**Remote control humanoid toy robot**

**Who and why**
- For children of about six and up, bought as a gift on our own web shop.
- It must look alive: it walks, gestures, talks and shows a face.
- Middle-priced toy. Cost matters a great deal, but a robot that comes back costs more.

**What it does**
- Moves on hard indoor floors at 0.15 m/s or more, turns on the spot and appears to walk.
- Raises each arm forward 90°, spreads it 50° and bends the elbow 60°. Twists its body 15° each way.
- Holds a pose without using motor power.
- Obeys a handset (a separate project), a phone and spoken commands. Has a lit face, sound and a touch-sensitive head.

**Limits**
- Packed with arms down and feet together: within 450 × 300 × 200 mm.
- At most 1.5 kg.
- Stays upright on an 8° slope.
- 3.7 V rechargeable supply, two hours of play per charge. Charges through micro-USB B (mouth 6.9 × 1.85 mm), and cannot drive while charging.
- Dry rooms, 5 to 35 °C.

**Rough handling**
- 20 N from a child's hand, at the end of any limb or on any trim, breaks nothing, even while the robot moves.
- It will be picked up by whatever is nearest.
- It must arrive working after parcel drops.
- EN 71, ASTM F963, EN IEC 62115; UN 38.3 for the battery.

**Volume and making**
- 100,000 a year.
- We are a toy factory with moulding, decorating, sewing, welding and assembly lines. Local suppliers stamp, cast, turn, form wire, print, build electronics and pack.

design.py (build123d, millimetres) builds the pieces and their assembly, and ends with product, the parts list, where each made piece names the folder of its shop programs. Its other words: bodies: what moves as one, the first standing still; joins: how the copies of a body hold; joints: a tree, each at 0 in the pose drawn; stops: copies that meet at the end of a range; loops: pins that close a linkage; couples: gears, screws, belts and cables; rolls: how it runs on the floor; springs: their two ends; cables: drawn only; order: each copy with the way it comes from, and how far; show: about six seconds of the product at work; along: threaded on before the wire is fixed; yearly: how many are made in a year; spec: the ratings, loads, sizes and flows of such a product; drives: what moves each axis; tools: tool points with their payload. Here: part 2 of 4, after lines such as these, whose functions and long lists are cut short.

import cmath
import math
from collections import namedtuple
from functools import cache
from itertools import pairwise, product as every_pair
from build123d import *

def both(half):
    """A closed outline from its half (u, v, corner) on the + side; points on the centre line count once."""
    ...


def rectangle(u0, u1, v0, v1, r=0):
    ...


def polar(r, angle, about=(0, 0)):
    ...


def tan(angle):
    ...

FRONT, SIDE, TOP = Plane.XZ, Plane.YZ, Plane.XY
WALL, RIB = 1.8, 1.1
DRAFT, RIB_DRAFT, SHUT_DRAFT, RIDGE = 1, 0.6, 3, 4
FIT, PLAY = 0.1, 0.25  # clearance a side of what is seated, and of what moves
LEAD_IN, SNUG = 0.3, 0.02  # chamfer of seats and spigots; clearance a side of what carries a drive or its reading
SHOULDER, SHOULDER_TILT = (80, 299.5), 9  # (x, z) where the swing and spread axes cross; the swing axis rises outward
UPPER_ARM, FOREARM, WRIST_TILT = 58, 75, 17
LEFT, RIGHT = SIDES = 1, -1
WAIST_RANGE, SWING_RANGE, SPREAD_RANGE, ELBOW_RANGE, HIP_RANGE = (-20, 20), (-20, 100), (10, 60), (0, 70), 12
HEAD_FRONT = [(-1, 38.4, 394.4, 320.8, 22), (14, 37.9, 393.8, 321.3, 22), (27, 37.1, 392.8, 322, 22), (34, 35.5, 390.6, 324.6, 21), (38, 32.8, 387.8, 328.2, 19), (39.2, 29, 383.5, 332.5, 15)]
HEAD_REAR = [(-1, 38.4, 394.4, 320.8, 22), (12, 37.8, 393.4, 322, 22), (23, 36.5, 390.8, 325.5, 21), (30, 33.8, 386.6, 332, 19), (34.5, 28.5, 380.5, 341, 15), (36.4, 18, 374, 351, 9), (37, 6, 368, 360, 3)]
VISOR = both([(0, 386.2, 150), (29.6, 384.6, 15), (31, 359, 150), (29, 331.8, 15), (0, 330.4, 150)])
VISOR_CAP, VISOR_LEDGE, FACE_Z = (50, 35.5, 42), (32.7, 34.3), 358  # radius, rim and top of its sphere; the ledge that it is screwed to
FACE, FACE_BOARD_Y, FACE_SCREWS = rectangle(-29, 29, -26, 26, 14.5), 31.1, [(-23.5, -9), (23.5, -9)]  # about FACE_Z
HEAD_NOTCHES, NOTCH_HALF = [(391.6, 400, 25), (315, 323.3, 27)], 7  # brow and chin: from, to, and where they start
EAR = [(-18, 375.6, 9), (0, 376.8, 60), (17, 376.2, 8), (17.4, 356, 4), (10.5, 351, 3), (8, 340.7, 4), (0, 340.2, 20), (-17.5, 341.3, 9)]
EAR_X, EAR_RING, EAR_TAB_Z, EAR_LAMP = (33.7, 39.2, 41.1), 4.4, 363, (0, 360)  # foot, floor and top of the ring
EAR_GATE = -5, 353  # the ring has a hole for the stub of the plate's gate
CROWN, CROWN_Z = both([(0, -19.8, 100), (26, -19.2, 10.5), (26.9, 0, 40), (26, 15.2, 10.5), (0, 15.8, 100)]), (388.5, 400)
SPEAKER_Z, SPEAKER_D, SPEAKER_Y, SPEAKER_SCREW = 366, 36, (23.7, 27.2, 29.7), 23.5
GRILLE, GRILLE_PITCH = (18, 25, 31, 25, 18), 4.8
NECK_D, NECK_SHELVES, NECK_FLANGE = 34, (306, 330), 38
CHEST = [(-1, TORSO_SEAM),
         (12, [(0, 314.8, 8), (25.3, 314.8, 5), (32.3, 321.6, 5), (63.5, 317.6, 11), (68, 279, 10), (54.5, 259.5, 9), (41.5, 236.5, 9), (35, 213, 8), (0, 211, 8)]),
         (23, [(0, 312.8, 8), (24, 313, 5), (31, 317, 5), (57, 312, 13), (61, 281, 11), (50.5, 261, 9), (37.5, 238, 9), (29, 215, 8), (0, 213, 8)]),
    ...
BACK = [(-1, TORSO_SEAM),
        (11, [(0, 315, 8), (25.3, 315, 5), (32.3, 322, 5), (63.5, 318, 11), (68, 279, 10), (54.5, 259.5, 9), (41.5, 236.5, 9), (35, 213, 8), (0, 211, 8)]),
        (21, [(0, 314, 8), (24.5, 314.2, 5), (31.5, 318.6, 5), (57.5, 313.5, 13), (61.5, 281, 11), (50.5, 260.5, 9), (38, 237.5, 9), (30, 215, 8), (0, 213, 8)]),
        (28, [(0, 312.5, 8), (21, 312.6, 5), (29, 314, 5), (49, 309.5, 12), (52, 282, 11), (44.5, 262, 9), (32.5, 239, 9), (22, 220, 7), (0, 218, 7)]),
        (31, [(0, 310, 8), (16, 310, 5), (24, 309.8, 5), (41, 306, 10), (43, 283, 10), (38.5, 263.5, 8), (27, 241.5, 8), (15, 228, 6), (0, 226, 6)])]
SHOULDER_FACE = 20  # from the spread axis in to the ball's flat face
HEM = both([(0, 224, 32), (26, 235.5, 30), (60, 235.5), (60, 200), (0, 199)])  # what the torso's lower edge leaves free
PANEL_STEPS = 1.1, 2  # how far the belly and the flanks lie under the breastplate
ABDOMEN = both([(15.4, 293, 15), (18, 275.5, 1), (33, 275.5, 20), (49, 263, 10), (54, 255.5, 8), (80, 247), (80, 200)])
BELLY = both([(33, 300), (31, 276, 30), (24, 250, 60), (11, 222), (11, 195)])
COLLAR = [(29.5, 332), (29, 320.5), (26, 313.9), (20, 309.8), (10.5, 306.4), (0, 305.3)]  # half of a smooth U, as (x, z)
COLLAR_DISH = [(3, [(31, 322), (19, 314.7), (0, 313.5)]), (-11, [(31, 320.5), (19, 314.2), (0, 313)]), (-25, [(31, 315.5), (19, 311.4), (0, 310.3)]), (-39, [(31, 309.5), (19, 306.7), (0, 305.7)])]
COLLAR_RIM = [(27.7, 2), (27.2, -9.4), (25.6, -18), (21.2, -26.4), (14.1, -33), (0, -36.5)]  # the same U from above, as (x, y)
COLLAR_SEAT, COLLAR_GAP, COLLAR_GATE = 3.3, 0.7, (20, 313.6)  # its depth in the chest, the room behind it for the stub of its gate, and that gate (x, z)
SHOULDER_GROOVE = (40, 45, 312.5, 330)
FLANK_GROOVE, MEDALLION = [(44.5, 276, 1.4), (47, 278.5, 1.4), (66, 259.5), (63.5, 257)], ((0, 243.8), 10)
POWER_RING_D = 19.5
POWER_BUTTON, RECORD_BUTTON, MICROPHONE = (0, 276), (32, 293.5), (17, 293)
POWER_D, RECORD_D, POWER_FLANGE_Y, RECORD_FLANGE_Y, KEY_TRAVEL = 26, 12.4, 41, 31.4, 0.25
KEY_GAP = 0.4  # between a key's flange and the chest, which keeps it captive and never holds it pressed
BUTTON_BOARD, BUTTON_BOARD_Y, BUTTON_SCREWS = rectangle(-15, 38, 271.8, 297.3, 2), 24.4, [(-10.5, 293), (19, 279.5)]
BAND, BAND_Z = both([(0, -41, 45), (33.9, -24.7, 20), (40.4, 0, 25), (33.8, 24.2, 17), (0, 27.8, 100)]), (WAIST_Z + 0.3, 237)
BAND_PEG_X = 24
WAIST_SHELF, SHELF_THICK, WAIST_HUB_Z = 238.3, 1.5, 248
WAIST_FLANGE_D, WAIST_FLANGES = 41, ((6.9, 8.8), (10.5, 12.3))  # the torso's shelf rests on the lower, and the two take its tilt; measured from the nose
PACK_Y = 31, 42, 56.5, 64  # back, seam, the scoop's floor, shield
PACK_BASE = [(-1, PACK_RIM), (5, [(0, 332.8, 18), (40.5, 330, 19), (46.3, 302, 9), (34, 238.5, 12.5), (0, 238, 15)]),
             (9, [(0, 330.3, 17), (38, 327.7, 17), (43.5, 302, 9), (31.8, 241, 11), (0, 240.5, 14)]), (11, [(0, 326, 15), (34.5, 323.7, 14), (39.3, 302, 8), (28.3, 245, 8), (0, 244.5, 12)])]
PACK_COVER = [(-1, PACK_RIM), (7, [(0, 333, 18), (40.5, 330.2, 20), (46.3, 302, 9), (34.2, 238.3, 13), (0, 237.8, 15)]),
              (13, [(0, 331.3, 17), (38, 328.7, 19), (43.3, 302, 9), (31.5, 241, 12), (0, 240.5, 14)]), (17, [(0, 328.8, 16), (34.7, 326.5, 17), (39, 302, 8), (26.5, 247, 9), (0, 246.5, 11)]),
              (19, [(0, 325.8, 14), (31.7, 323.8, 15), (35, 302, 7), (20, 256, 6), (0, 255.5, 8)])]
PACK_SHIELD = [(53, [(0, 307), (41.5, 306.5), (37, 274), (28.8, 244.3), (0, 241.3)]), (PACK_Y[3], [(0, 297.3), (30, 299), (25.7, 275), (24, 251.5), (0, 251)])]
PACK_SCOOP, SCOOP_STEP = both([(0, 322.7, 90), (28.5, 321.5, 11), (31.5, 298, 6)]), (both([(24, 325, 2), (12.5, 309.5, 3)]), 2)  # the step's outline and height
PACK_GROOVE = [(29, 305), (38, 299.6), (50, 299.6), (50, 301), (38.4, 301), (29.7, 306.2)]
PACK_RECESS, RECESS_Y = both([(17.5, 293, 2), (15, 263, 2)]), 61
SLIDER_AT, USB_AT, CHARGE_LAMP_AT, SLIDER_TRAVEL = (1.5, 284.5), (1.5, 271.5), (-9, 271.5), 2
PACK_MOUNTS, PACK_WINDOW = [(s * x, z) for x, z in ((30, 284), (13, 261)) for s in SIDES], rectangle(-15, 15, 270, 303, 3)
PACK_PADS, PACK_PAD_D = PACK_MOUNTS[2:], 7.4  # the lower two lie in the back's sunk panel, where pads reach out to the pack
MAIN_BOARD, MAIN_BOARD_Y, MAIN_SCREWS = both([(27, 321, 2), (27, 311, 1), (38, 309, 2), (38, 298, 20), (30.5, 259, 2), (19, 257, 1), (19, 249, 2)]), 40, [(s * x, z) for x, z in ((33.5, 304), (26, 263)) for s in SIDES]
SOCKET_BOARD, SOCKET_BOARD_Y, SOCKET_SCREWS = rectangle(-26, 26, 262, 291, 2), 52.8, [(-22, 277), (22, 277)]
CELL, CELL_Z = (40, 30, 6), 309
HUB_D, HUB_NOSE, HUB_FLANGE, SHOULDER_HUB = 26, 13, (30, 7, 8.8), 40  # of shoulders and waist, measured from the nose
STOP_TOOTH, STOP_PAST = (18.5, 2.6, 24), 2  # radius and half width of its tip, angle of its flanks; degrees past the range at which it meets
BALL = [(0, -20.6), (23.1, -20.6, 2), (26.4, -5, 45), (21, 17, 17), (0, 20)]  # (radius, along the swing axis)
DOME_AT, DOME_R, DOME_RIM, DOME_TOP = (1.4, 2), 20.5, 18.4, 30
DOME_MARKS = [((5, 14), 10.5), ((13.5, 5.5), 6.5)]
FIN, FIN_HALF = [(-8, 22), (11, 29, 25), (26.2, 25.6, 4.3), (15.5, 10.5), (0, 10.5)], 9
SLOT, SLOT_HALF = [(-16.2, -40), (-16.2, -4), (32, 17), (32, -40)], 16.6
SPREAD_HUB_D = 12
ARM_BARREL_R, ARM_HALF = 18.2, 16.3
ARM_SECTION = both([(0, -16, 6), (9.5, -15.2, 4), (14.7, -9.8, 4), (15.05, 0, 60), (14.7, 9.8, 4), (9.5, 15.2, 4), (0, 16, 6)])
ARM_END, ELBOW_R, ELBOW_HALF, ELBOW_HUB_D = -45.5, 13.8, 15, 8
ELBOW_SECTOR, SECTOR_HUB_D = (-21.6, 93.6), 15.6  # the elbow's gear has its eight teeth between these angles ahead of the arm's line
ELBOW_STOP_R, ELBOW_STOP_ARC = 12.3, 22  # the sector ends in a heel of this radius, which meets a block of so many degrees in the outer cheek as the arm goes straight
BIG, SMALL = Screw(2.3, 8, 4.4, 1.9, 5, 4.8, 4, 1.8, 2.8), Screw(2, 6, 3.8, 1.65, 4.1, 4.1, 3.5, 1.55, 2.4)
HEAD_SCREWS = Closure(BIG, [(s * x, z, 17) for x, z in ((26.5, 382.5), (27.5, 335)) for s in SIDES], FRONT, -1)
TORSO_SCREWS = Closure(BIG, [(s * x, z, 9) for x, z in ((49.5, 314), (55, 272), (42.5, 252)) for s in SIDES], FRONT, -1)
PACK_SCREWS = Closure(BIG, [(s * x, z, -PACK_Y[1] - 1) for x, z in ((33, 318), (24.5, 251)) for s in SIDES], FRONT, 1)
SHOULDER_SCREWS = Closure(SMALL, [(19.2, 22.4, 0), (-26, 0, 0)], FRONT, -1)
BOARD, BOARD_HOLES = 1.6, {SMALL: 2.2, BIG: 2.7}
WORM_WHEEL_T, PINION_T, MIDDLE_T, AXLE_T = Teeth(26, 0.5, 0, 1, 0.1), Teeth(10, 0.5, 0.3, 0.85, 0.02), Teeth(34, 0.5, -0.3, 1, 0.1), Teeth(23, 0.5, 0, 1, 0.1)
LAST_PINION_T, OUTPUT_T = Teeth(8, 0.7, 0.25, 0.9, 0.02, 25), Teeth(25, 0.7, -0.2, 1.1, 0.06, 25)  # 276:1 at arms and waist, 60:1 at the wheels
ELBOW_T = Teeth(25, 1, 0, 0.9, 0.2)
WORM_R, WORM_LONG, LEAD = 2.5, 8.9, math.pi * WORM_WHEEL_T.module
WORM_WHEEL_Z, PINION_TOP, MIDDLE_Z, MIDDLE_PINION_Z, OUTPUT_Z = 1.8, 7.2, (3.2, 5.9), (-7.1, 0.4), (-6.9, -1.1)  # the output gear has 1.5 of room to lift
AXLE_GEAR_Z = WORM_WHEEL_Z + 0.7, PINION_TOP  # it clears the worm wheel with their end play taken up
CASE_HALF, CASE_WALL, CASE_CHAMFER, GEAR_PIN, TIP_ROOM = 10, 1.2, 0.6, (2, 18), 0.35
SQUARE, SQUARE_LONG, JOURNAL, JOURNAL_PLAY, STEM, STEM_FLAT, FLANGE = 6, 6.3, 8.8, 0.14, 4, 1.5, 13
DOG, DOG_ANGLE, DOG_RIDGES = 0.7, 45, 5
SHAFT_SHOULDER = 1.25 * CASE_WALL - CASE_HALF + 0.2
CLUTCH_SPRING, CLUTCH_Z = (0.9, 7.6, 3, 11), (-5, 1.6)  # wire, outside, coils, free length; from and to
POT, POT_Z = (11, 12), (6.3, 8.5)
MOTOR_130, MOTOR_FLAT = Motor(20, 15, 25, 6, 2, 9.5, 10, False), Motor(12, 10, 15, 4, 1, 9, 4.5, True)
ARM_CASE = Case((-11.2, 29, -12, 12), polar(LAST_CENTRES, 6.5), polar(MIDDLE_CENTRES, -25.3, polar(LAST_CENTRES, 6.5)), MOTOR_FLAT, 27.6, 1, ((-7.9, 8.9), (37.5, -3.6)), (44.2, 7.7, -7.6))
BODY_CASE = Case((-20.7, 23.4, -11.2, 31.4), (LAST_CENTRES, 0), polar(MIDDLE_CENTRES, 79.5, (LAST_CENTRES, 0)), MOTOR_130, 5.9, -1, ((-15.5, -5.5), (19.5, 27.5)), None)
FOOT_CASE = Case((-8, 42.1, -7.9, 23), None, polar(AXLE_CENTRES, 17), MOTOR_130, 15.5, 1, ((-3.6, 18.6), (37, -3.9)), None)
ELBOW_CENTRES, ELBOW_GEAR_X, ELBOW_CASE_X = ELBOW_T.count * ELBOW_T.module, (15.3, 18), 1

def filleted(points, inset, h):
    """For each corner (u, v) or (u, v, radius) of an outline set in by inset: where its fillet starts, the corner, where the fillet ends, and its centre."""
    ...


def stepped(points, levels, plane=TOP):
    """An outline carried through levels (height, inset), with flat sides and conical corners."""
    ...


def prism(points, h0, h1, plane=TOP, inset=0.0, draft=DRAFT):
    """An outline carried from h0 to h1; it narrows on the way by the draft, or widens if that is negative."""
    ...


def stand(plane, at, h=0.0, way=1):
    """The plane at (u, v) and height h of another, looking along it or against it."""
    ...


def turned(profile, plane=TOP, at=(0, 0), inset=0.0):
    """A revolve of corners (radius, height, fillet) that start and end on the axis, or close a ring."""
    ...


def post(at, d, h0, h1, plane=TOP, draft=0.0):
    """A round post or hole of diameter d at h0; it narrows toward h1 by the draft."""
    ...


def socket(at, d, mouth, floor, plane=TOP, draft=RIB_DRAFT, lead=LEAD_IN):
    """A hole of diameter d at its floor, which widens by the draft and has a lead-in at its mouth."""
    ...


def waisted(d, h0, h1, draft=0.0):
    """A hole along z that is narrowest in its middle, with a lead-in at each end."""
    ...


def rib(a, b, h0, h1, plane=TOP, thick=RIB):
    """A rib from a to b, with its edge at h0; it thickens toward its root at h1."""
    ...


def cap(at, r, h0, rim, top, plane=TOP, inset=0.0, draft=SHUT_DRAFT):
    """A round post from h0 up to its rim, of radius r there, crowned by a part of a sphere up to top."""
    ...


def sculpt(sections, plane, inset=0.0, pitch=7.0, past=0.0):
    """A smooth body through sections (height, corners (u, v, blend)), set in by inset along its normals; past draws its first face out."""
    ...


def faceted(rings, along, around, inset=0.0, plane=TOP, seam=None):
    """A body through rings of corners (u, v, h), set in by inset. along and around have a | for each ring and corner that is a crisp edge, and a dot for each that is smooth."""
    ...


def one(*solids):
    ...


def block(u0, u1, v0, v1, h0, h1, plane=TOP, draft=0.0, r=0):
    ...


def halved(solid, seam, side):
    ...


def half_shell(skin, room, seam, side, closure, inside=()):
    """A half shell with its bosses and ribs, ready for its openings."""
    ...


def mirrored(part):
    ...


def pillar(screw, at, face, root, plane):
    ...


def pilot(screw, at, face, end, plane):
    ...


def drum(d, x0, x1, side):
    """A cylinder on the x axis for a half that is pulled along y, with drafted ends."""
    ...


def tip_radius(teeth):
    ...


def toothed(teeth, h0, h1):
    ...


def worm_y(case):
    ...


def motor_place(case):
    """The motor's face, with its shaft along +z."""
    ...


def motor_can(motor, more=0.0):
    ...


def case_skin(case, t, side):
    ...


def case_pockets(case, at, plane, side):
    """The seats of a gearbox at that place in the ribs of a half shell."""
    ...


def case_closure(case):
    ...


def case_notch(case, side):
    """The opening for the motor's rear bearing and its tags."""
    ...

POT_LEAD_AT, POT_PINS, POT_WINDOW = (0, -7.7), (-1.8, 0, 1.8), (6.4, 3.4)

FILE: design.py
@cache
def case_half(case, side):
    motor, y, closure = case.motor, worm_y(case), case_closure(case)
    room, floor = case_skin(case, CASE_WALL, side), side * (CASE_HALF - 1)
    front, middle = case.face - case.way * (RIB / 2 + 0.25), case.face + case.way * motor.long * (0.25 if motor.upright else 0.7)
    cradle = [rib((front, y - 3.6), (front, y + 12), -side, floor) - motor_place(case) * post((0, 0), motor.nose + FIT, -1, 3),
              rib((middle, y - motor.flat / 2 - (1.6 if motor.upright else 4.2)), (middle, y + 12), -side, floor) - motor_place(case) * motor_can(motor, FIT / 2)]
    pins, pot_rib = [(case.wheel, PINION_TOP if side > 0 else -WORM_WHEEL_Z)], (POT[0] + RIB) / 2 + 2 * SNUG
    if case.middle:
        pins += [(case.middle, MIDDLE_Z[1] if side > 0 else MIDDLE_PINION_Z[0])]
    inside = [*cradle, *(post(at, 4.2, h + side * 0.2, floor, draft=-DRAFT) for at, h in pins)]
    if case.middle and side > 0:
        inside += [rib((s * pot_rib, -POT[1] / 2 + 1), (s * pot_rib, POT[1] / 2 - 1), POT_Z[0], floor) for s in SIDES]
    if case is BODY_CASE and side < 0:
        x, top = case.screws[1]
        inside += [block(x, x + 5, top, top + 5, -side, floor, draft=-RIB_DRAFT)]
    if case.middle:
        bore, mouth = (STEM + FIT if side > 0 else JOURNAL + JOURNAL_PLAY), side * (CASE_HALF - 1.25 * CASE_WALL)
    else:
        bore, mouth = GEAR_PIN[0] + FIT, PINION_TOP + 0.2 if side > 0 else -5
        inside += [post((0, 0), 4.4, mouth, floor, draft=-DRAFT)]
    with BuildPart() as half:
        add(half_shell(case_skin(case, 0, side), room, TOP, side, closure, inside))
        add(case_notch(case, side), mode=Mode.SUBTRACT)
        if case.tail:  # room for the worm wheel, where the wall steps in
            add(post(case.wheel, 2 * (tip_radius(WORM_WHEEL_T) + TIP_ROOM), side * (WORM_WHEEL_Z + 0.6), -side, draft=-DRAFT) & block(case.face - 1, case.tail[0], case.outline[2], case.wheel[1], -5, 5), mode=Mode.SUBTRACT)
        add([socket(at, GEAR_PIN[0] + 0.02, h + side * 0.2, side * (GEAR_PIN[1] + FIT) / 2) for at, h in pins], mode=Mode.SUBTRACT)
        add(socket((0, 0), bore, mouth, side * (CASE_HALF + 0.2)), mode=Mode.SUBTRACT)
        if case.middle and side > 0:
            with BuildSketch(stand(TOP, POT_LEAD_AT, POT_Z[1] - 0.1)):
                RectangleRounded(*POT_WINDOW, 0.8)
            extrude(amount=2, mode=Mode.SUBTRACT)
    return half.part


def make_arm_gearbox_case():
    return case_half(ARM_CASE, -1)


def make_arm_gearbox_lid():
    return case_half(ARM_CASE, 1)


def make_body_gearbox_case():
    return case_half(BODY_CASE, -1)


def make_body_gearbox_lid():
    return case_half(BODY_CASE, 1)


def make_foot_gearbox_case():
    return case_half(FOOT_CASE, -1)


def make_foot_gearbox_lid():
    return case_half(FOOT_CASE, 1)


WORM_START = 1.9  # from the motor's face


@cache
def worm_blank():
    """Single start, right hand; the groove passes +x at the worm's first face."""
    tip, root, gap = WORM_R + WORM_WHEEL_T.module, WORM_R - 1.25 * WORM_WHEEL_T.module, LEAD / 4
    section = Face(Wire.make_polygon([(r, 0, s * (gap + (r - WORM_R) * tan(20))) for r, s in ((root, -1), (tip + 0.2, -1), (tip + 0.2, 1), (root, 1))]))
    groove = Solid.sweep(section, Wire([Edge.make_helix(LEAD, LEAD, WORM_R)]), is_frenet=True)
    with BuildPart() as blank:
        add(post((0, 0), 2 * tip, 0, WORM_LONG))
        for turn in range(-1, math.ceil(WORM_LONG / LEAD) + 1):
            add(Pos(0, 0, turn * LEAD) * groove, mode=Mode.SUBTRACT)
    return blank.part


def worm_bore(motor):
    return post((0, 0), motor.shaft * 0.98, motor.reach - WORM_START + 0.2, -30)


def worm(motor):
    with BuildPart() as piece:
        add(worm_blank())
        add(worm_bore(motor), mode=Mode.SUBTRACT)
    return piece.part


def make_worm():
    return worm(MOTOR_130)


def make_small_worm():
    return worm(MOTOR_FLAT)


def make_worm_wheel():
    with BuildPart() as wheel:
        add([toothed(WORM_WHEEL_T, -WORM_WHEEL_Z, WORM_WHEEL_Z), toothed(PINION_T, WORM_WHEEL_Z, PINION_TOP)])
        add(turned([(2.3, -3), (4.7, -3), (4.5, -0.2), (2.5, -0.2)]), mode=Mode.SUBTRACT)
        add(waisted(GEAR_PIN[0] + FIT, -WORM_WHEEL_Z, PINION_TOP), mode=Mode.SUBTRACT)
    return wheel.part


def make_middle_gear():
    with BuildPart() as gear:
        add([toothed(MIDDLE_T, *MIDDLE_Z), post((0, 0), 2 * tip_radius(LAST_PINION_T) + FIT, MIDDLE_PINION_Z[1], MIDDLE_Z[0], draft=-DRAFT), toothed(LAST_PINION_T, *MIDDLE_PINION_Z)])
        add(waisted(GEAR_PIN[0] + 0.08, MIDDLE_PINION_Z[0], MIDDLE_Z[1], RIB_DRAFT), mode=Mode.SUBTRACT)
    return gear.part


def dogs(more=0.0, longer=0.0):
    """The clutch's star of ridges across the flange. With friction of 0.12 on ridges, teeth and stem, it lifts the gear against the spring (33 to 38 N) from 0.30 N m,
    and clicks over into the next notch at 0.35, where the roots of the teeth bear 36 MPa."""
    z, half, reach = OUTPUT_Z[0], 1.3 + more, FLANGE / 2 - 0.6 + longer
    ridge = prism(both([(half + 0.5 / tan(DOG_ANGLE), z - 0.5), (half - (DOG + more) / tan(DOG_ANGLE), z + DOG + more)]), -reach, reach, SIDE, draft=0)
    return one(*(Rot(0, 0, 180 * k / DOG_RIDGES) * ridge for k in range(DOG_RIDGES)))


def make_output_gear():
    with BuildPart() as gear:
        add(toothed(OUTPUT_T, *OUTPUT_Z))
        add([post((0, 0), 11.6, CLUTCH_Z[0], 0, draft=-DRAFT), dogs(SNUG, PLAY)], mode=Mode.SUBTRACT)
        Cylinder(STEM / 2 + 0.14, 2 * CASE_HALF, mode=Mode.SUBTRACT)
    return gear.part


def square(more=0.0):
    return rectangle(-SQUARE / 2 - more, SQUARE / 2 + more, -SQUARE / 2 - more, SQUARE / 2 + more, 0.4)


def square_socket(mouth, floor, plane=TOP):
    """It takes the output's square, and tapers as that does."""
    way = math.copysign(1, floor - mouth)
    return stepped(square(SNUG), [(mouth - way * 0.1, -LEAD_IN - 0.1), (mouth + way * LEAD_IN, 0), (floor, (abs(floor - mouth) - LEAD_IN) * tan(0.55))], plane)


def make_output_shaft():
    inner, end = SHAFT_SHOULDER, -CASE_HALF - SQUARE_LONG
    with BuildPart() as shaft:
        add([post((0, 0), FLANGE, inner, OUTPUT_Z[0]), post((0, 0), JOURNAL, inner, -CASE_HALF), post((0, 0), STEM + 0.16, OUTPUT_Z[0], CASE_HALF, draft=0.55), dogs()])
        add(stepped(square(), [(-CASE_HALF, 0), (end + 0.6, 0.055), (end, 0.5)]))
        add([post((0, 0), 3, end - 1, inner + 0.2, draft=DRAFT), block(STEM_FLAT, STEM, -STEM, STEM, POT_Z[0], CASE_HALF + 1, draft=-RIB_DRAFT)], mode=Mode.SUBTRACT)
        chamfer(shaft.faces().sort_by(Axis.Z)[-1].edges(), LEAD_IN)
    return shaft.part


def make_axle_gear():
    with BuildPart() as gear:
        add(toothed(AXLE_T, *AXLE_GEAR_Z))
        add(waisted(GEAR_PIN[0] - 0.06, *AXLE_GEAR_Z), mode=Mode.SUBTRACT)
    return gear.part


def make_elbow_pinion():
    hub, (x0, x1) = CASE_HALF + 0.3, (x - ELBOW_CASE_X for x in ELBOW_GEAR_X)
    with BuildPart() as pinion:
        add([toothed(ELBOW_T, -x1, -x0), post((0, 0), 11.5, -hub, -x0, draft=-DRAFT)])
        add(square_socket(-hub, -x1 - 1), mode=Mode.SUBTRACT)
    return pinion.part


def coil(spring, fitted):
    wire, outside = spring[:2]
    with BuildPart() as piece:
        with BuildSketch():
            Circle(outside / 2)
            Circle(outside / 2 - wire, mode=Mode.SUBTRACT)
        extrude(amount=fitted)
    return piece.part


def make_clutch_spring():
    return coil(CLUTCH_SPRING, CLUTCH_Z[1] - CLUTCH_Z[0])


# ---------------------------------------------------------------- bought parts of the drives
def make_push_nut():
    with BuildPart() as nut:
        add(turned([(STEM / 2, 0), (4.85, 0), (4.85, 0.4), (3.2, 0.4), (STEM / 2, 1.2)]))
    return nut.part


def motor_tags(motor):
    return [(s * (motor.tail / 2 + 1.8), 0, -motor.long - 2) for s in (1, -1)]


def motor_body(motor):
    with BuildPart() as body:
        add([motor_can(motor), post((0, 0), motor.nose, 0, 1.5), post((0, 0), motor.tail, -motor.long, -motor.long - (1.2 if motor.upright else 2))])
        add([block(x - 0.2, x + 0.2, -0.8, 0.8, -motor.long, z) for x, _, z in motor_tags(motor)])
        add(post((0, 0), motor.shaft + 0.06, 2, 1 - motor.long), mode=Mode.SUBTRACT)
    return body.part


def motor_rotor(motor):
    with BuildPart() as rotor:
        add(post((0, 0), motor.shaft, motor.reach, 1.1 - motor.long))
    return rotor.part


def pot_bore():
    return post((0, 0), STEM, 0, CASE_HALF) - block(STEM_FLAT, STEM, -STEM, STEM, -1, CASE_HALF + 1)


def make_potentiometer():
    with BuildPart() as pot:
        add(block(-POT[0] / 2, POT[0] / 2, -POT[1] / 2, POT[1] / 2, *POT_Z, r=1))
        add([block(x - 0.4, x + 0.4, POT_LEAD_AT[1], 1 - POT[1] / 2, POT_Z[1] - 0.5, POT_Z[1] - 0.2) for x in POT_PINS])
        Cylinder(3.25, 2 * CASE_HALF, mode=Mode.SUBTRACT)
    return pot.part


def make_potentiometer_rotor():
    with BuildPart() as rotor:
        add(post((0, 0), 6.4, *POT_Z))
        add(pot_bore(), mode=Mode.SUBTRACT)
    return rotor.part


def tapping_screw(screw):
    r, h = screw.d / 2, screw.high
    with BuildPart() as piece:
        add(turned([(0, -screw.length), (0.2, -screw.length), (r, 0.8 * screw.d - screw.length), (r, 0), (screw.head / 2, 0), (screw.head / 2, 0.58 * h), (screw.head / 3, h), (0, h)]))
        with Locations((0, 0, h)):
            Box(screw.d, 0.5, h, mode=Mode.SUBTRACT)
            Box(0.5, screw.d, h, mode=Mode.SUBTRACT)
    return piece.part


def dowel(d, length):
    with BuildPart() as pin:
        Cylinder(d / 2, length, align=(Align.CENTER, Align.CENTER, Align.MIN))
        chamfer(pin.edges().filter_by(GeomType.CIRCLE), d / 10)
    return pin.part


Train = namedtuple("Train", "case at output middle wheel motor rotor")


def meshed(angle, teeth, toward, driver=PINION_T):
    """The angle of the driver that meshes with a gear at that angle, and lies toward that way from it."""
    return toward + 180 + 180 / driver.count - (angle - toward) * teeth.count / driver.count


def train(case, at, angle):
    """Where the parts of a gearbox lie, with its output at that angle."""
    bearing = lambda a, b: math.degrees(math.atan2(b[1] - a[1], b[0] - a[0]))
    middle = case.middle and meshed(angle, OUTPUT_T, bearing((0, 0), case.middle), LAST_PINION_T)
    wheel = meshed(middle, MIDDLE_T, bearing(case.middle, case.wheel)) if case.middle else meshed(angle, AXLE_T, bearing((0, 0), case.wheel))
    tooth = case.wheel[0] - math.radians(wheel - 90) * WORM_WHEEL_T.count * WORM_WHEEL_T.module / 2
    along, facing = (case.face - tooth) * case.way - WORM_START, motor_place(case).inverse() * Pos(case.face, case.wheel[1], 0)
    turn = math.degrees(math.atan2(facing.position.Y, facing.position.X)) - 360 * along / LEAD
    motor = at * motor_place(case)
    return Train(case, at, at * Rot(0, 0, angle), case.middle and at * Pos(*case.middle) * Rot(0, 0, middle), at * Pos(*case.wheel) * Rot(0, 0, wheel), motor, motor * Rot(0, 0, turn))


# ---------------------------------------------------------------- head. A skin is the outside, set in by t; side is the way that its half is pulled
FACE_PLANE = stand(FRONT, (0, FACE_Z))


@cache
def head_skin(t, side):
    rows = HEAD_FRONT if side > 0 else HEAD_REAR
    return sculpt([(side * h, both([(0, top, w / 2.5), (w * 0.96, top - w / 20, r), (w, (top + low) / 2, w / 2.5), (w * 0.94, low + w / 40, r), (0, low, w / 2.5)])) for h, w, top, low, r in rows], FRONT, t, 5, t / 2)


def crown_skin(t):
    foot, top = CROWN_Z
    return stepped(CROWN, [(foot - abs(t), t - 0.6), (top - 7 - t / 4, 0.9 + t), (top - 2.2 - t * 0.6, 4.6 + t * 0.8), (top - 0.7 - t * 0.9, 6.6 + t / 2), (top - t, 9.6 + t / 5)])


def ear_tabs(more=0.0):
    return block(-19.8 - more, 19 + more, EAR_TAB_Z - 4 - more, EAR_TAB_Z + 4 + more, EAR_X[0] - more, EAR_X[0] + 1.2 + more, SIDE)


def neck_key(z, more=0.0):
    return block(-2.5 - more, 2.5 + more, -NECK_FLANGE / 2 + 0.3 - more, 1 - NECK_D / 2, z - 1.5, z + 1.5)


def neck_bore(z0, z1):
    return post((0, 0), NECK_D + 2 * FIT, z0, z1)


def neck_shelf(z, side):
    return rib((-22, z), (22, z), -side * 2, side * 50, FRONT) - neck_key(z, FIT)


def head_openings():
    ears = [prism(EAR, s * (EAR_X[0] - FIT), s * 45, SIDE, -FIT, 0) for s in SIDES]
    return [*ears, crown_skin(-FIT).split(TOP.offset(CROWN_Z[0] - FIT / 2), Keep.TOP), neck_bore(315, NECK_SHELVES[1] + 2)]


def visor_rebate():
    return prism(VISOR, VISOR_LEDGE[1], 45, FRONT, -FIT, -DRAFT)


def visor_gate_relief():
    """Room for the stub of the visor's gate"""
    top = VISOR[0][1]
    return block(-1.8, 1.8, top - 0.6, top + 1.1, VISOR_LEDGE[0] - 1, VISOR_LEDGE[1] + 1.3, FRONT, SHUT_DRAFT)


def head_ribs(side):
    ears = [rib((s * 31.2, EAR_TAB_Z), (s * 40, EAR_TAB_Z), side * 16.5, side * 45, FRONT) - ear_tabs(FIT / 2).mirror(Plane.YZ if s < 0 else stand(TOP, (0, 0), EAR_TAB_Z)) for s in SIDES]
    crown = [rib((s * 13, 386.6), (s * 13, 396), 17 if side > 0 else -13, side * 45, FRONT) for s in SIDES]
    return [*ears, *crown, neck_shelf(NECK_SHELVES[1], side)]


def make_head_front():
    room = head_skin(WALL, 1).split(FRONT.offset(VISOR_LEDGE[0]), Keep.BOTTOM)
    with BuildPart() as shell:
        add(half_shell(head_skin(0, 1), room, FRONT, 1, HEAD_SCREWS, head_ribs(1)))
        add([*head_openings(), visor_rebate(), visor_gate_relief(), prism(FACE, VISOR_LEDGE[0] - 0.5, 40, FACE_PLANE, 1.8, 0)], mode=Mode.SUBTRACT)
        add([block(-NOTCH_HALF, NOTCH_HALF, z0, z1, start, 45, FRONT, -SHUT_DRAFT) - head_skin(0.7, 1) for z0, z1, start in HEAD_NOTCHES], mode=Mode.SUBTRACT)
    return shell.part


def speaker_seat():
    at, (_, rim, front) = (0, SPEAKER_Z), SPEAKER_Y
    return post(at, SPEAKER_D + 3, 1 - rim, -45, FRONT, -1.5).cut(post(at, SPEAKER_D + 2 * FIT, -front, 0, FRONT, -RIB_DRAFT), post(at, SPEAKER_D - 2.2, -28, -46, FRONT, 1.5))


def make_head_rear():
    clamp = [(s * SPEAKER_SCREW, SPEAKER_Z) for s in SIDES]
    with BuildPart() as shell:
        add(half_shell(head_skin(0, -1), head_skin(WALL, -1), FRONT, -1, HEAD_SCREWS, [*head_ribs(-1), speaker_seat(), *(pillar(SMALL, at, -SPEAKER_Y[0], -45, FRONT) for at in clamp)]))
        add([*head_openings(), *(pilot(SMALL, at, -SPEAKER_Y[0], -31.5, FRONT) for at in clamp)], mode=Mode.SUBTRACT)
        with BuildSketch(stand(FRONT, (0, SPEAKER_Z), -SPEAKER_Y[2] - 1)):
            for k, long in enumerate(GRILLE):
                with Locations((0, (k - 2) * GRILLE_PITCH)):
                    SlotOverall(long, 2)
        extrude(amount=-10, mode=Mode.SUBTRACT)
    return shell.part


def visor_skin(t):
    r, rim, top = VISOR_CAP
    return prism(VISOR, VISOR_LEDGE[1] - t, 45, FRONT, t) & cap((0, FACE_Z), r, 30, rim, top, FRONT, t)


def make_visor():
    board = FACE_BOARD_Y + BOARD
    with BuildPart() as visor:
        add(visor_skin(0) - visor_skin(1.4))
        add([pillar(SMALL, at, board, 45, FACE_PLANE) & cap((0, FACE_Z), VISOR_CAP[0], 25, *VISOR_CAP[1:], FRONT, 0.7) for at in FACE_SCREWS])
        add([pilot(SMALL, at, board, 38.4, FACE_PLANE) for at in FACE_SCREWS], mode=Mode.SUBTRACT)
    return visor.part


def ear_hollow(t):
    return prism(EAR, 30, EAR_X[1] - t, SIDE, t)


def make_left_ear_ring():
    foot, floor, top = EAR_X
    with BuildPart() as ring:
        add([stepped(EAR, [(foot, 0), (top - 1.5, 0.12), (top - 0.4, 0.7), (top, 1.7)], SIDE), ear_tabs()])
        add([ear_hollow(1.3) - post(EAR_LAMP, 5.6, floor - 6.2, floor, SIDE, -RIB_DRAFT), stepped(EAR, [(floor, EAR_RING), (top + 0.1, EAR_RING - 0.5)], SIDE)], mode=Mode.SUBTRACT)
        add([post(EAR_LAMP, 3.04, foot - 1, floor - 0.9, SIDE), post(EAR_GATE, 3, foot, top, SIDE)], mode=Mode.SUBTRACT)
    return ring.part


def make_right_ear_ring():
    return mirrored(make_left_ear_ring())


def make_left_ear_plate():
    with BuildPart() as plate:
        add(stepped(EAR, [(EAR_X[1], EAR_RING + FIT), (EAR_X[1] + 0.9, EAR_RING + 0.15), (EAR_X[1] + 1.4, EAR_RING + 0.8)], SIDE))
    return plate.part


def make_right_ear_plate():
    return mirrored(make_left_ear_plate())


def make_crown():
    with BuildPart() as crown:
        add(crown_skin(0) - crown_skin(WALL))
        add(block(-5, 5, -17.2, -14.4, 392, 401, draft=-SHUT_DRAFT) - crown_skin(0.6), mode=Mode.SUBTRACT)
    return crown.part


def make_touch_foil():
    with BuildPart() as foil:
        Box(30, 12, 0.1, align=(Align.CENTER, Align.CENTER, Align.MAX))
    return foil.part


def make_lamp():
    with BuildPart() as lamp:
        add([post((0, 0), 3.8, 0, 1), turned([(0, 1), (1.5, 1), (1.5, 5.16, 1.4), (0, 5.16)]), block(-1.5, 1.5, -0.25, 0.25, -4, 0)])
    return lamp.part

def make_speaker():
    magnet, rim, front = (y - SPEAKER_Y[0] for y in SPEAKER_Y)
    with BuildPart() as speaker:
        add(turned([(0, magnet), (8.5, magnet), (8.5, rim - 1.5), (SPEAKER_D / 2 - 2.5, rim), (SPEAKER_D / 2, rim), (SPEAKER_D / 2, front), (SPEAKER_D / 2 - 2, front), (6, rim), (0, rim + 0.8)]))
    return speaker.part


def make_speaker_clamp():
    with BuildPart() as clamp:
        with BuildSketch():
            SlotCenterToCenter(2 * SPEAKER_SCREW, 7)
            with GridLocations(2 * SPEAKER_SCREW, 0, 2, 1):
                Circle(SMALL.d / 2 + 0.15, mode=Mode.SUBTRACT)
        extrude(amount=WALL)
    return clamp.part


def neck_core(way):
    return post((0, 0), NECK_D - 2 * WALL, sum(NECK_SHELVES) / 2, sum(NECK_SHELVES) / 2 + way * 40, draft=-RIB_DRAFT)


def make_neck():
    low, high = NECK_SHELVES
    with BuildPart() as neck:
        for side in SIDES:
            drums = [drum(NECK_D, low - 2.2, high + 2.2, side), *(drum(NECK_FLANGE, z + a, z + a + 1.9, side) for z in NECK_SHELVES for a in (-2.7, 0.8))]
            add(halved(Rot(0, -90, 0) * one(*drums), FRONT, side))
        add([neck_key(z) for z in NECK_SHELVES])
        add([neck_core(way) for way in SIDES], mode=Mode.SUBTRACT)
    return neck.part


# ---------------------------------------------------------------- torso
def shoulder_mount(s):
    return Pos(s * SHOULDER[0], 0, SHOULDER[1]) * Rot(0, -s * SHOULDER_TILT, 0)


def swing_case(s):
    return shoulder_mount(s) * Plane((-s * (SHOULDER_HUB + 0.3 + CASE_HALF), 0, 0), (0, s, 0), (-s, 0, 0)).location


WAIST_HUB = Pos(0, 0, WAIST_HUB_Z) * Rot(0, 90, 0)
WAIST_CASE = Pos(0, 0, WAIST_HUB_Z + 0.3 + CASE_HALF) * Rot(0, 0, 180)


@cache
def torso_loft(t, side):
    return sculpt([(side * h, both(half)) for h, half in (CHEST if side > 0 else BACK)], FRONT, t, 6 if side > 0 else 7, t / 2)


def panel(points, side, t=0.0, draft=RIB_DRAFT):
    """The steel that sinks a panel into the torso."""
    return prism(points, -side * 4, side * 56, FRONT, 0.3 - t, -draft)


def collar_outline(t):
    """The steel that sinks the collar's seat, grown by t."""
    def section(h):
        grown = [corner for _, corner, _, _ in filleted(both(COLLAR), -t - h * tan(RIB_DRAFT), h)]
        return Wire([Edge.make_spline(grown), Edge.make_line(grown[-1], grown[0])])

    return FRONT * Solid.make_loft([section(-4), section(56)], ruled=True)


@cache
def torso_skin(t, side):
    deep = torso_loft(PANEL_STEPS[1] + 0.7 * t, side)
    x0, x1, z0, z1 = SHOULDER_GROOVE
    sunk = [panel(ABDOMEN, side, t) - deep]
    grooves = [panel(rectangle(s * x0, s * x1, z0, z1, 2), side, t) - (deep if t else torso_loft(PANEL_STEPS[0], side)) for s in SIDES]
    if side > 0 and not t:
        sunk = [sunk[0] - (torso_loft(PANEL_STEPS[0], side) & prism(BELLY, 5, 58, FRONT)) - (torso_loft(PANEL_STEPS[0] / 2, side) & post(*MEDALLION, 30, 58, FRONT, DRAFT))]
        grooves += [prism([(s * p[0], *p[1:]) for p in FLANK_GROOVE], 8, 56, FRONT, 0, -RIB_DRAFT) - torso_loft(PANEL_STEPS[0] * 0.7, side) for s in SIDES]
    if side > 0:
        sunk += [collar_outline(t) - torso_loft(COLLAR_SEAT + 0.7 * t, side)]
    faces = [shoulder_mount(s) * block(-s * (SHOULDER_FACE + 0.4 + t), s * 30, -60, 40, -side * 4, side * 56, FRONT, -RIB_DRAFT) for s in SIDES]
    return torso_loft(t, side).cut(*sunk, *grooves).cut(*faces)


def tooth_flank(turn, way, r):
    """Root and tip (y, z) of a flank of a hub's stop tooth, which looks forward and is then turned up by so many degrees."""
    tip, half, flank = STOP_TOOTH
    return [(p.real, p.imag) for x in (HUB_D / 2 - 1.6, r) for p in [complex(-x, way * (half + (tip - x) * tan(flank))) * cmath.rect(1, math.radians(-turn))]]


def stop_tooth(x0, x1):
    tip = STOP_TOOTH[0]
    return prism([*tooth_flank(0, -1, tip), *reversed(tooth_flank(0, 1, tip))], x0 - 1, x1 + 1, SIDE, draft=0) & block(x0, x1, -tip, tip, HUB_D / 3, tip + 1, FRONT, RIB_DRAFT)


def stop_notch(limits, x0, x1):
    """What the tooth sweeps; its ends are the joint's hard stops, which keep the leads from winding up."""
    (a, b), (c, d) = (tooth_flank(limit + way * STOP_PAST, way, STOP_TOOTH[0] + 0.4) for limit, way in zip(limits, (-1, 1)))
    rim = Edge.make_three_point_arc(b, polar(math.hypot(*b), 180 - sum(limits) / 2), d)
    return Solid.extrude(SIDE.offset(x0) * Face(Wire([rim, *Wire.make_polygon([d, c, (0, 0), a, b], close=False).edges()])), (x1 - x0, 0, 0))


def hem(side):
    return prism(HEM, -side * 4, side * 56, FRONT, -0.4, RIB_DRAFT)


def torso_openings(side):
    shoulders = [shoulder_mount(s) * way for s in SIDES for way in (post((0, 0), HUB_D + 2 * PLAY, -s * 15, -s * 32.5, SIDE), stop_notch(SWING_RANGE, -s * 15.5, -s * 23.6))]
    return [*shoulders, WAIST_HUB * Rot(90 - 90 * side, 0, 0) * stop_notch(WAIST_RANGE, 8, 11.4), neck_bore(NECK_SHELVES[0] - 2, 330), *(post((x, 0), d, WAIST_SHELF - 2, WAIST_SHELF + 2) for x, d in ((0, HUB_D + 2 * FIT), (-BAND_PEG_X, 3.3), (BAND_PEG_X, 3.3)))]


def torso_ribs(side):
    """Bearing ribs for the three hubs, the neck's shelf, and the cradles of the gearboxes"""
    root, box = side * 56, SHOULDER_HUB + 0.3 + CASE_HALF
    bearing = SHOULDER_HUB - HUB_FLANGE[2] - 1.1
    ribs = [rib((-50, WAIST_SHELF), (50, WAIST_SHELF), -side * 2, root, FRONT, SHELF_THICK), neck_shelf(NECK_SHELVES[0], side)]
    cradles = [rib(a, b, 22 if side > 0 else -3, root, FRONT) for a, b in (((-27, 251.5), (-13, 251.5)), ((13, 251.5), (24.5, 251.5)), *(((s * 18.5, 244), (s * 18.5, 271.3)) for s in SIDES))]
    pockets = case_pockets(BODY_CASE, WAIST_CASE, FRONT, side)
    for s in SIDES:
        plane = Plane(shoulder_mount(s) * FRONT.location)
        low, high = (-19, 15.3) if side > 0 else (-21.5, 10)
        ribs += [rib((-s * bearing, low), (-s * bearing, high), -side * 2, root, plane)]
        lines = [((box - 4, -35), (box - 4, -25.5)), ((box - 4, 9.4), (box - 4, 14.5)), ((box - 13.5, -29), (box + 2, -29)), ((box + 5, 9.6), (box + 13.5, 9.6))]
        cradles += [rib((-s * a[0], a[1]), (-s * b[0], b[1]), side * 13, root, plane) for a, b in lines]
        pockets += case_pockets(BODY_CASE, swing_case(s), plane, side)
    return [*ribs, *one(*cradles).cut(*pockets).solids()]


def button_holes(more=0.0):
    keys = [post(at, d + 2 * PLAY + more, y - 0.5 + more, 58, FRONT, -RIB_DRAFT) for at, d, y in ((POWER_BUTTON, POWER_D, POWER_FLANGE_Y), (RECORD_BUTTON, RECORD_D, RECORD_FLANGE_Y))]
    return [*keys, post(MICROPHONE, 2.2 + more, 38 + more, 58, FRONT, -RIB_DRAFT)]


def make_chest():
    board = BUTTON_BOARD_Y + BOARD
    guides = [post(at, d + 3.2, y, 58, FRONT, -RIB_DRAFT) for at, d, y in ((POWER_BUTTON, POWER_D, POWER_FLANGE_Y + KEY_GAP), (RECORD_BUTTON, RECORD_D, RECORD_FLANGE_Y + KEY_GAP), (MICROPHONE, 5.2, 36))]
    pillars = [pillar(BIG, at, board, 58, FRONT) for at in BUTTON_SCREWS]
    with BuildPart() as shell:
        add(half_shell(torso_skin(0, 1), torso_skin(WALL, 1), FRONT, 1, TORSO_SCREWS, [*torso_ribs(1), *guides, *pillars]))
        add([hem(1), *torso_openings(1), *button_holes(), post(MICROPHONE, 6.04, 35, 39, FRONT)], mode=Mode.SUBTRACT)
        add([pilot(BIG, at, board, board + 16.2, FRONT) for at in BUTTON_SCREWS], mode=Mode.SUBTRACT)
    return shell.part


def pad_wells(more=0.0):
    """The seats of the screws' heads in the pads."""
    return [post(at, BIG.well + 2 * more, WALL - PACK_Y[0] - more, 2 * WALL - PACK_Y[0], FRONT, -RIB_DRAFT) for at in PACK_PADS]


def make_back():
    with BuildPart() as shell:
        add(half_shell(torso_skin(0, -1), torso_skin(WALL, -1), FRONT, -1, TORSO_SCREWS, torso_ribs(-1)))
        add([post(at, PACK_PAD_D, -PACK_Y[0], WALL + 0.5 - PACK_Y[0], FRONT, -SHUT_DRAFT) for at in PACK_PADS])
        add([hem(-1), *torso_openings(-1), prism(PACK_WINDOW, -28, -33, FRONT), *pad_wells(), *(post(at, BIG.d + 0.3, -28, -33, FRONT) for at in PACK_MOUNTS)], mode=Mode.SUBTRACT)
    return shell.part


def collar_dish(t=0.0):
    return faceted([[(x, z - t, -y) for x, z in both([(half[0][0], 335), *half])] for y, half in COLLAR_DISH], "|..|", "||...||", 0, FRONT)


def make_collar():
    with BuildPart() as collar:
        add((collar_outline(-0.12) & torso_loft(0.15, 1)) - torso_loft(COLLAR_SEAT - 0.04, 1))
        split(bisect_by=FRONT.offset(COLLAR_GAP))
        add([collar_dish(), neck_bore(300, 330)], mode=Mode.SUBTRACT)
        with BuildSketch(TOP.offset(300)):
            with BuildLine():
                rim = Spline(*both(COLLAR_RIM))
                Line(rim @ 1, rim @ 0)
            make_face()
        extrude(amount=30, dir=(0, 0, 1), mode=Mode.INTERSECT)
    return collar.part


def band_skin(t):
    low, high = BAND_Z
    return stepped(BAND, [(low + t, 4.1 + t * 0.7), (high + t, t * 0.7)])


def make_waist_band():
    with BuildPart() as band:
        add(band_skin(0) - band_skin(WALL))
        add([post((s * BAND_PEG_X, 0), 3, WAIST_SHELF + 1.5, BAND_Z[0] + 1, draft=-RIB_DRAFT) for s in SIDES])
        add(post((0, 0), WAIST_FLANGE_D + 2 * PLAY, *(z - 1 for z in BAND_Z)), mode=Mode.SUBTRACT)
    return band.part


SWITCH_TOP, PLUNGER_D, KEY_STEM, KEY_GRIP = BUTTON_BOARD_Y + BOARD + 5, 3.5, 5.8, 1.1


def key_socket():
    """The end of a key's stem is pushed on the 3.5 plunger of a PTS645 switch; the key's flange keeps it in the chest."""
    return socket((0, 0), PLUNGER_D - 0.025, SWITCH_TOP - KEY_GRIP, SWITCH_TOP, draft=0)


def key_stem(top):
    return post((0, 0), KEY_STEM, SWITCH_TOP - KEY_GRIP, top, draft=-RIB_DRAFT)


def make_power_button():
    flange = POWER_FLANGE_Y - 1.2
    with BuildPart() as button:
        add([cap((0, 0), POWER_D / 2 - 0.1, flange, 48.6, 54, draft=RIB_DRAFT), post((0, 0), POWER_D + 3, flange, POWER_FLANGE_Y)])
        add(cap((0, 0), POWER_D / 2 - 0.1, flange - 1, 48.6, 54, inset=1.5, draft=RIB_DRAFT), mode=Mode.SUBTRACT)
        ring = post((0, 0), POWER_RING_D + 1, 45, 56) - post((0, 0), POWER_RING_D - 1, 44, 57)
        spokes = [Rot(0, 0, turn) * block(POWER_RING_D / 2, POWER_D, -0.5, 0.5, 45, 56) for turn in (60, 120, 240, 300)]
        add(one(ring, *spokes) - cap((0, 0), POWER_D / 2 + 0.3, flange, 47.85, 53.7), mode=Mode.SUBTRACT)
        add(key_stem(52.8))
        add([key_socket(), post((0, 0), 2.6, SWITCH_TOP - 1, 52.4, draft=RIB_DRAFT)], mode=Mode.SUBTRACT)
    return button.part


def record_crown(t):
    """It leans with the chest."""
    return Pos(-4.3, -2.7, 32.9) * Rot(0, 90, 0) * Solid.make_sphere(12.5 - t)


def record_skin(t):
    return post((0, 0), RECORD_D - 2 * t, RECORD_FLANGE_Y - 1.3 - t, 50, draft=RIB_DRAFT) & one(record_crown(t), post((0, 0), 20, 25, 36 - t))


def make_record_button():
    flange = RECORD_FLANGE_Y - 1.3
    with BuildPart() as button:
        add([record_skin(0), post((0, 0), RECORD_D + 1.6, flange, RECORD_FLANGE_Y)])
        add(record_skin(1.3), mode=Mode.SUBTRACT)
        add(key_stem(50) & record_crown(0.5))
        add([key_socket(), post((0, 0), 2.6, SWITCH_TOP - 1, 42, draft=RIB_DRAFT)], mode=Mode.SUBTRACT)
    return button.part


def make_key_switch():
    with BuildPart() as switch:
        add(block(-3, 3, -3, 3, 0, 3.5))
        add(block(-2, 2, -2, 2, 2 - KEY_TRAVEL, 4), mode=Mode.SUBTRACT)
    return switch.part


def make_key_plunger():
    with BuildPart() as plunger:
        add([block(-1.95, 1.95, -1.95, 1.95, 2, 3.4), post((0, 0), PLUNGER_D, 3.4, 5)])
    return plunger.part


def make_microphone():
    with BuildPart() as capsule:
        add(post((0, 0), 6, 0, 2.7))
    return capsule.part


# ---------------------------------------------------------------- back pack
PACK_SEAM = FRONT.offset(-PACK_Y[1])


def pack_skin(rows, t, side):
    return sculpt([(side * h, both(half)) for h, half in rows], PACK_SEAM, t, 3.5, t / 2)


def pack_base_skin(t):
    return pack_skin(PACK_BASE, t, 1)


@cache
def pack_cover_skin(t):
    """A pillow with a scoop in its top, a step in the scoop, and a shield with the recess for switch and socket."""
    (_, _, floor, top), (step, high) = PACK_Y, SCOOP_STEP
    scoop = stepped(PACK_SCOOP, [(t - floor, 3.4 - t / 3), (t * 0.7 - floor - 1.2, 1.3 - t * 0.8), (-top, -2 - t * 1.2)], FRONT)
    scoop -= stepped(step, [(t - floor + 1, t / 3 - 1.4), (t - floor - high, t / 3 + 2.4)], FRONT)
    foot, face = ([Vector(x, z, -y) for x, z in both(half)] for y, half in PACK_SHIELD)
    shield = faceted([[a + (a - b) * (t / 5) for a, b in zip(foot, face)], face], "||", "||.|||.|", t, FRONT)
    return one(pack_skin(PACK_COVER, t, -1) - scoop, shield) - stepped(PACK_RECESS, [(t - RECESS_Y, 1 - t), (-top - 2, -0.6 - t)], FRONT)


def make_pack_base():
    back, board = PACK_Y[0], MAIN_BOARD_Y
    posts = [*(pillar(SMALL, at, -board, -30, FRONT) for at in MAIN_SCREWS), *(pillar(BIG, at, -back - 7.5, -30, FRONT) for at in PACK_MOUNTS)]
    with BuildPart() as base:
        add(half_shell(pack_base_skin(0), pack_base_skin(WALL), PACK_SEAM, 1, PACK_SCREWS, posts))
        add([prism(PACK_WINDOW, -34, -30, FRONT), *(pilot(SMALL, at, -board, -back - WALL, FRONT) for at in MAIN_SCREWS), *(post(at, BIG.pilot, -30, -board, FRONT) for at in PACK_MOUNTS)], mode=Mode.SUBTRACT)
    return base.part


CELL_Y = PACK_Y[2] - WALL  # the floor that its tape sticks to
SLIDER = (9, 7)
SWITCH_BODY, SWITCH_LEVER, SWITCH_PITCH = (8.5, 3.7, 3.5), (1.5, 3), 2.5  # an SS12D00G3 slide switch: its body, its square lever, and the pitch of its three pins


def make_pack_cover():
    board, (wide, high, thick) = SOCKET_BOARD_Y + BOARD, CELL
    fence = [rib((s * (wide / 2 + 1), CELL_Z - 9), (s * (wide / 2 + 1), CELL_Z + 9), thick - CELL_Y - 1, -66, FRONT) for s in SIDES] + [rib((-12, CELL_Z - high / 2 - 1), (12, CELL_Z - high / 2 - 1), thick - CELL_Y - 1, -66, FRONT)]
    with BuildPart() as cover:
        add(half_shell(pack_cover_skin(0), pack_cover_skin(WALL), PACK_SEAM, -1, PACK_SCREWS, [*fence, *(pillar(SMALL, at, -board, -66, FRONT) for at in SOCKET_SCREWS)]))
        add([pilot(SMALL, at, -board, WALL - PACK_Y[3], FRONT) for at in SOCKET_SCREWS], mode=Mode.SUBTRACT)
        add([prism([(s * x, z) for x, z in PACK_GROOVE], -PACK_Y[1] - 2, -PACK_Y[3], FRONT, 0, -RIB_DRAFT) - pack_cover_skin(0.5) for s in SIDES], mode=Mode.SUBTRACT)
        with BuildSketch(FRONT.offset(2.5 - RECESS_Y)):
            with Locations(SLIDER_AT):
                RectangleRounded(SLIDER[0] + SLIDER_TRAVEL + 4 * PLAY, SLIDER[1] + 2 * PLAY, 0.5)
            with Locations(USB_AT):
                RectangleRounded(8.2, 3.4, 0.8)
            with Locations(CHARGE_LAMP_AT):
                Circle(1.2)
        extrude(amount=-3, mode=Mode.SUBTRACT)
    return cover.part


SLIDER_Z = RECESS_Y - WALL - SOCKET_BOARD_Y - BOARD  # from the board to the wall


def make_slider():
    wide, high = SLIDER
    with BuildPart() as slider:
        add([block(-wide, wide, -high / 2 - 1.2, high / 2 + 1.2, SLIDER_Z - 1.15, SLIDER_Z - 0.15, r=1), block(-wide / 2, wide / 2, -high / 2, high / 2, SLIDER_Z - 0.15, SLIDER_Z + 2.8, r=0.6)])
        with GridLocations(2.4, 0, 3, 1):
            add(prism(both([(0.7, SLIDER_Z + 2.8), (0.3, SLIDER_Z + 3.4)]), -high / 2 + 0.6, high / 2 - 0.6, FRONT, draft=0))
        half = SWITCH_LEVER[0] / 2 + 0.07
        add(stepped(rectangle(-half, half, -half, half), [(SLIDER_Z - 1.25, -LEAD_IN - 0.1), (SLIDER_Z - 1.15 + LEAD_IN, 0), (SWITCH_BODY[2] + SWITCH_LEVER[1] + 0.2, 0)]), mode=Mode.SUBTRACT)
    return slider.part


def make_slide_switch():
    lever = SWITCH_LEVER[0]
    with BuildPart() as switch:
        Box(*SWITCH_BODY, align=(Align.CENTER, Align.CENTER, Align.MIN))
        with Locations((0, 0, 1.45)):
            Box(lever + SLIDER_TRAVEL, lever + FIT, SWITCH_BODY[2], align=(Align.CENTER, Align.CENTER, Align.MIN), mode=Mode.SUBTRACT)
    return switch.part


def make_switch_lever():
    half = SWITCH_LEVER[0] / 2
    with BuildPart() as lever:
        add(block(-half, half, -half, half, 1.5, SWITCH_BODY[2] + SWITCH_LEVER[1]))
    return lever.part


def make_usb_socket():
    """The mouth is that of a USB 2.0 micro-B receptacle, 6.9 x 1.85."""
    mouth = both([(3.45, 0.92), (3.45, -0.2), (2.7, -0.93)])
    with BuildPart() as socket:
        add(prism(mouth, 0, 6.3, inset=-0.3, draft=0))
        add(prism(mouth, 2.5, 7, draft=0) - block(-2.5, 2.5, 0, 0.6, 2, 5.5), mode=Mode.SUBTRACT)
    return socket.part


def make_cell():
    with BuildPart() as cell:
        Box(*CELL, align=(Align.CENTER, Align.CENTER, Align.MIN))
        fillet(cell.edges().filter_by(Axis.Y), 2)
    return cell.part


def make_cell_tape():
    with BuildPart() as tape:
        Box(34, 10, 1, align=(Align.CENTER, Align.CENTER, Align.MIN))
    return tape.part


def bare_board(points, holes, screw):
    with BuildPart() as board:
        add(prism(points, 0, BOARD, draft=0))
        with Locations(*holes):
            Cylinder(BOARD_HOLES[screw] / 2, 4 * BOARD, mode=Mode.SUBTRACT)
    return board.part


def make_face_board():
    return bare_board(FACE, FACE_SCREWS, SMALL)


def make_button_board():
    return bare_board(BUTTON_BOARD, BUTTON_SCREWS, BIG)


def make_main_board():
    return bare_board(MAIN_BOARD, MAIN_SCREWS, SMALL)


def make_socket_board():
    return bare_board(SOCKET_BOARD, SOCKET_SCREWS, SMALL)


# ---------------------------------------------------------------- hubs of shoulders and waist: the nose is keyed to a gearbox, the flange runs behind a rib
def hub_skin(t, side, long):
    if t:
        return drum(HUB_D - 2 * t, HUB_FLANGE[1] + t, long + 3, side)
    return one(drum(HUB_NOSE, 0, HUB_FLANGE[1] + 1, side), drum(*HUB_FLANGE, side), drum(HUB_D, HUB_FLANGE[1] + 1, long, side))


HUB_CABLE = 9  # from the axis


def hub_openings():
    return [Rot(45, 0, 0) * stepped(square(SNUG), [(-0.1, -LEAD_IN - 0.1), (LEAD_IN, 0), (10, 0)], SIDE), *(post((0, s * HUB_CABLE), 4, 5, 10, SIDE) for s in SIDES)]


# ---------------------------------------------------------------- shoulders
def dome(t, side):
    return cap(DOME_AT, DOME_R, -side * (2 + t), side * DOME_RIM, side * DOME_TOP, FRONT, t, DRAFT)


@cache
def shoulder_skin(t, side):
    ball = turned(BALL, SIDE, inset=t) & block(t - SHOULDER_FACE, 40, -40, 40, -side * 3, side * 40, FRONT, RIB_DRAFT)
    fin = stepped(FIN, [(-side * (1 + t), t), (side * (FIN_HALF - 3 - t / 2), t + 0.4), (side * (FIN_HALF - 1 - t * 0.8), t + 1.1), (side * (FIN_HALF - t), t + 2.4)], FRONT)
    return one(ball, dome(t, side), fin, Pos(-SHOULDER_HUB, 0, 0) * hub_skin(t, side, SHOULDER_HUB - SHOULDER_FACE + 1))


def shoulder_openings(side):
    return [prism(SLOT, -side * 4, side * SLOT_HALF, FRONT, 0, RIB_DRAFT), *(Pos(-SHOULDER_HUB, 0, 0) * way for way in hub_openings())]


@cache
def shoulder_half(side):
    face, room = side * (CASE_HALF + 0.3), shoulder_skin(WALL, side)
    with BuildPart() as shell:
        add(half_shell(shoulder_skin(0, side), room, FRONT, side, SHOULDER_SCREWS))
        add(shoulder_openings(side), mode=Mode.SUBTRACT)
        if side > 0:
            add(stop_tooth(-SHOULDER_FACE - 3.2, 0.8 - SHOULDER_FACE))
        add(post((0, 0), SPREAD_HUB_D, face, side * 40, FRONT, -RIB_DRAFT) & dome(WALL / 2, side))
        add(square_socket(face, side * (DOME_TOP - WALL - 0.6), FRONT), mode=Mode.SUBTRACT)
        add([(post(at, d, side * 15, side * 32, FRONT) - post(at, d - 1.4, side * 14, side * 33, FRONT)) - dome(0.4, side) for at, d in DOME_MARKS], mode=Mode.SUBTRACT)
    return shell.part


def make_left_shoulder_front():
    return shoulder_half(1)


def make_left_shoulder_rear():
    return shoulder_half(-1)


def make_right_shoulder_front():
    return mirrored(shoulder_half(1))


def make_right_shoulder_rear():
    return mirrored(shoulder_half(-1))


# ---------------------------------------------------------------- upper arms
SPREAD_CASE = Plane((0, 0, 0), (0, 0, -1), (0, 1, 0)).location
ELBOW_AXIS = (0, -UPPER_ARM)


@cache
def upper_arm_skin(t, side):
    trim = lambda *box: prism(rectangle(*box), -side * 3, side * 25, SIDE, t, RIB_DRAFT)
    barrel = turned([(0, -ARM_HALF - 1), (ARM_BARREL_R - 1.4, -ARM_HALF - 1), (ARM_BARREL_R + 0.3, 0, 40), (ARM_BARREL_R - 1.4, ARM_HALF + 1), (0, ARM_HALF + 1)], FRONT, inset=t)
    shaft = prism(ARM_SECTION, -6, ARM_END - 2, inset=t, draft=0) & prism(both([(20, 0), (20, ARM_END + 6.5), (13.5, ARM_END)]), -side * 3, side * 25, SIDE, t, RIB_DRAFT)
    elbow = post(ELBOW_AXIS, 2 * (ELBOW_R - t), -side * 2, side * (ELBOW_HALF - t), SIDE, DRAFT)
    neck = prism(rectangle(-10.8, 10.8, 3 - UPPER_ARM, -38), -side * 2.5, side * (ELBOW_HALF - 0.6 - t), SIDE, t)
    return one(barrel & trim(-ARM_HALF, ARM_HALF, -30, 30), shaft, elbow, neck)


def upper_arm_openings():
    return [post((0, 0), SPREAD_HUB_D + 2 * PLAY, s * 12, s * 18, FRONT) for s in SIDES]


def elbow_fan(at, first, last):
    """The corners of a fan about the elbow's axis, between two angles ahead of the arm's line."""
    return [at, *(polar(25, -90 - turn, at) for turn in (first, (first + last) / 2, last))]


def elbow_sector(t, x0, x1):
    """What is left of the elbow's gear, so that it turns within the forearm's cheek; or, set in by t, its core."""
    fan = prism(elbow_fan(ELBOW_AXIS, *ELBOW_SECTOR), x0, x1, SIDE, t)
    return one(post(ELBOW_AXIS, SECTOR_HUB_D - 2 * t, x0, x1, SIDE, DRAFT), fan & post(ELBOW_AXIS, 22.6 - 2 * t if t else 30, x0, x1, SIDE, DRAFT))


def elbow_gear():
    """The gap in which the sector ends is filled, as the heel that stops the elbow."""
    last, half, span = ELBOW_SECTOR[1], 180 / ELBOW_T.count, (ELBOW_HALF, ELBOW_GEAR_X[1])
    heel = prism(elbow_fan(ELBOW_AXIS, last - half, last + half), *span, SIDE, draft=0) & post(ELBOW_AXIS, 2 * ELBOW_STOP_R, *span, SIDE)
    return one(stand(SIDE, ELBOW_AXIS).location * Rot(0, 0, -90) * toothed(ELBOW_T, *span), heel)
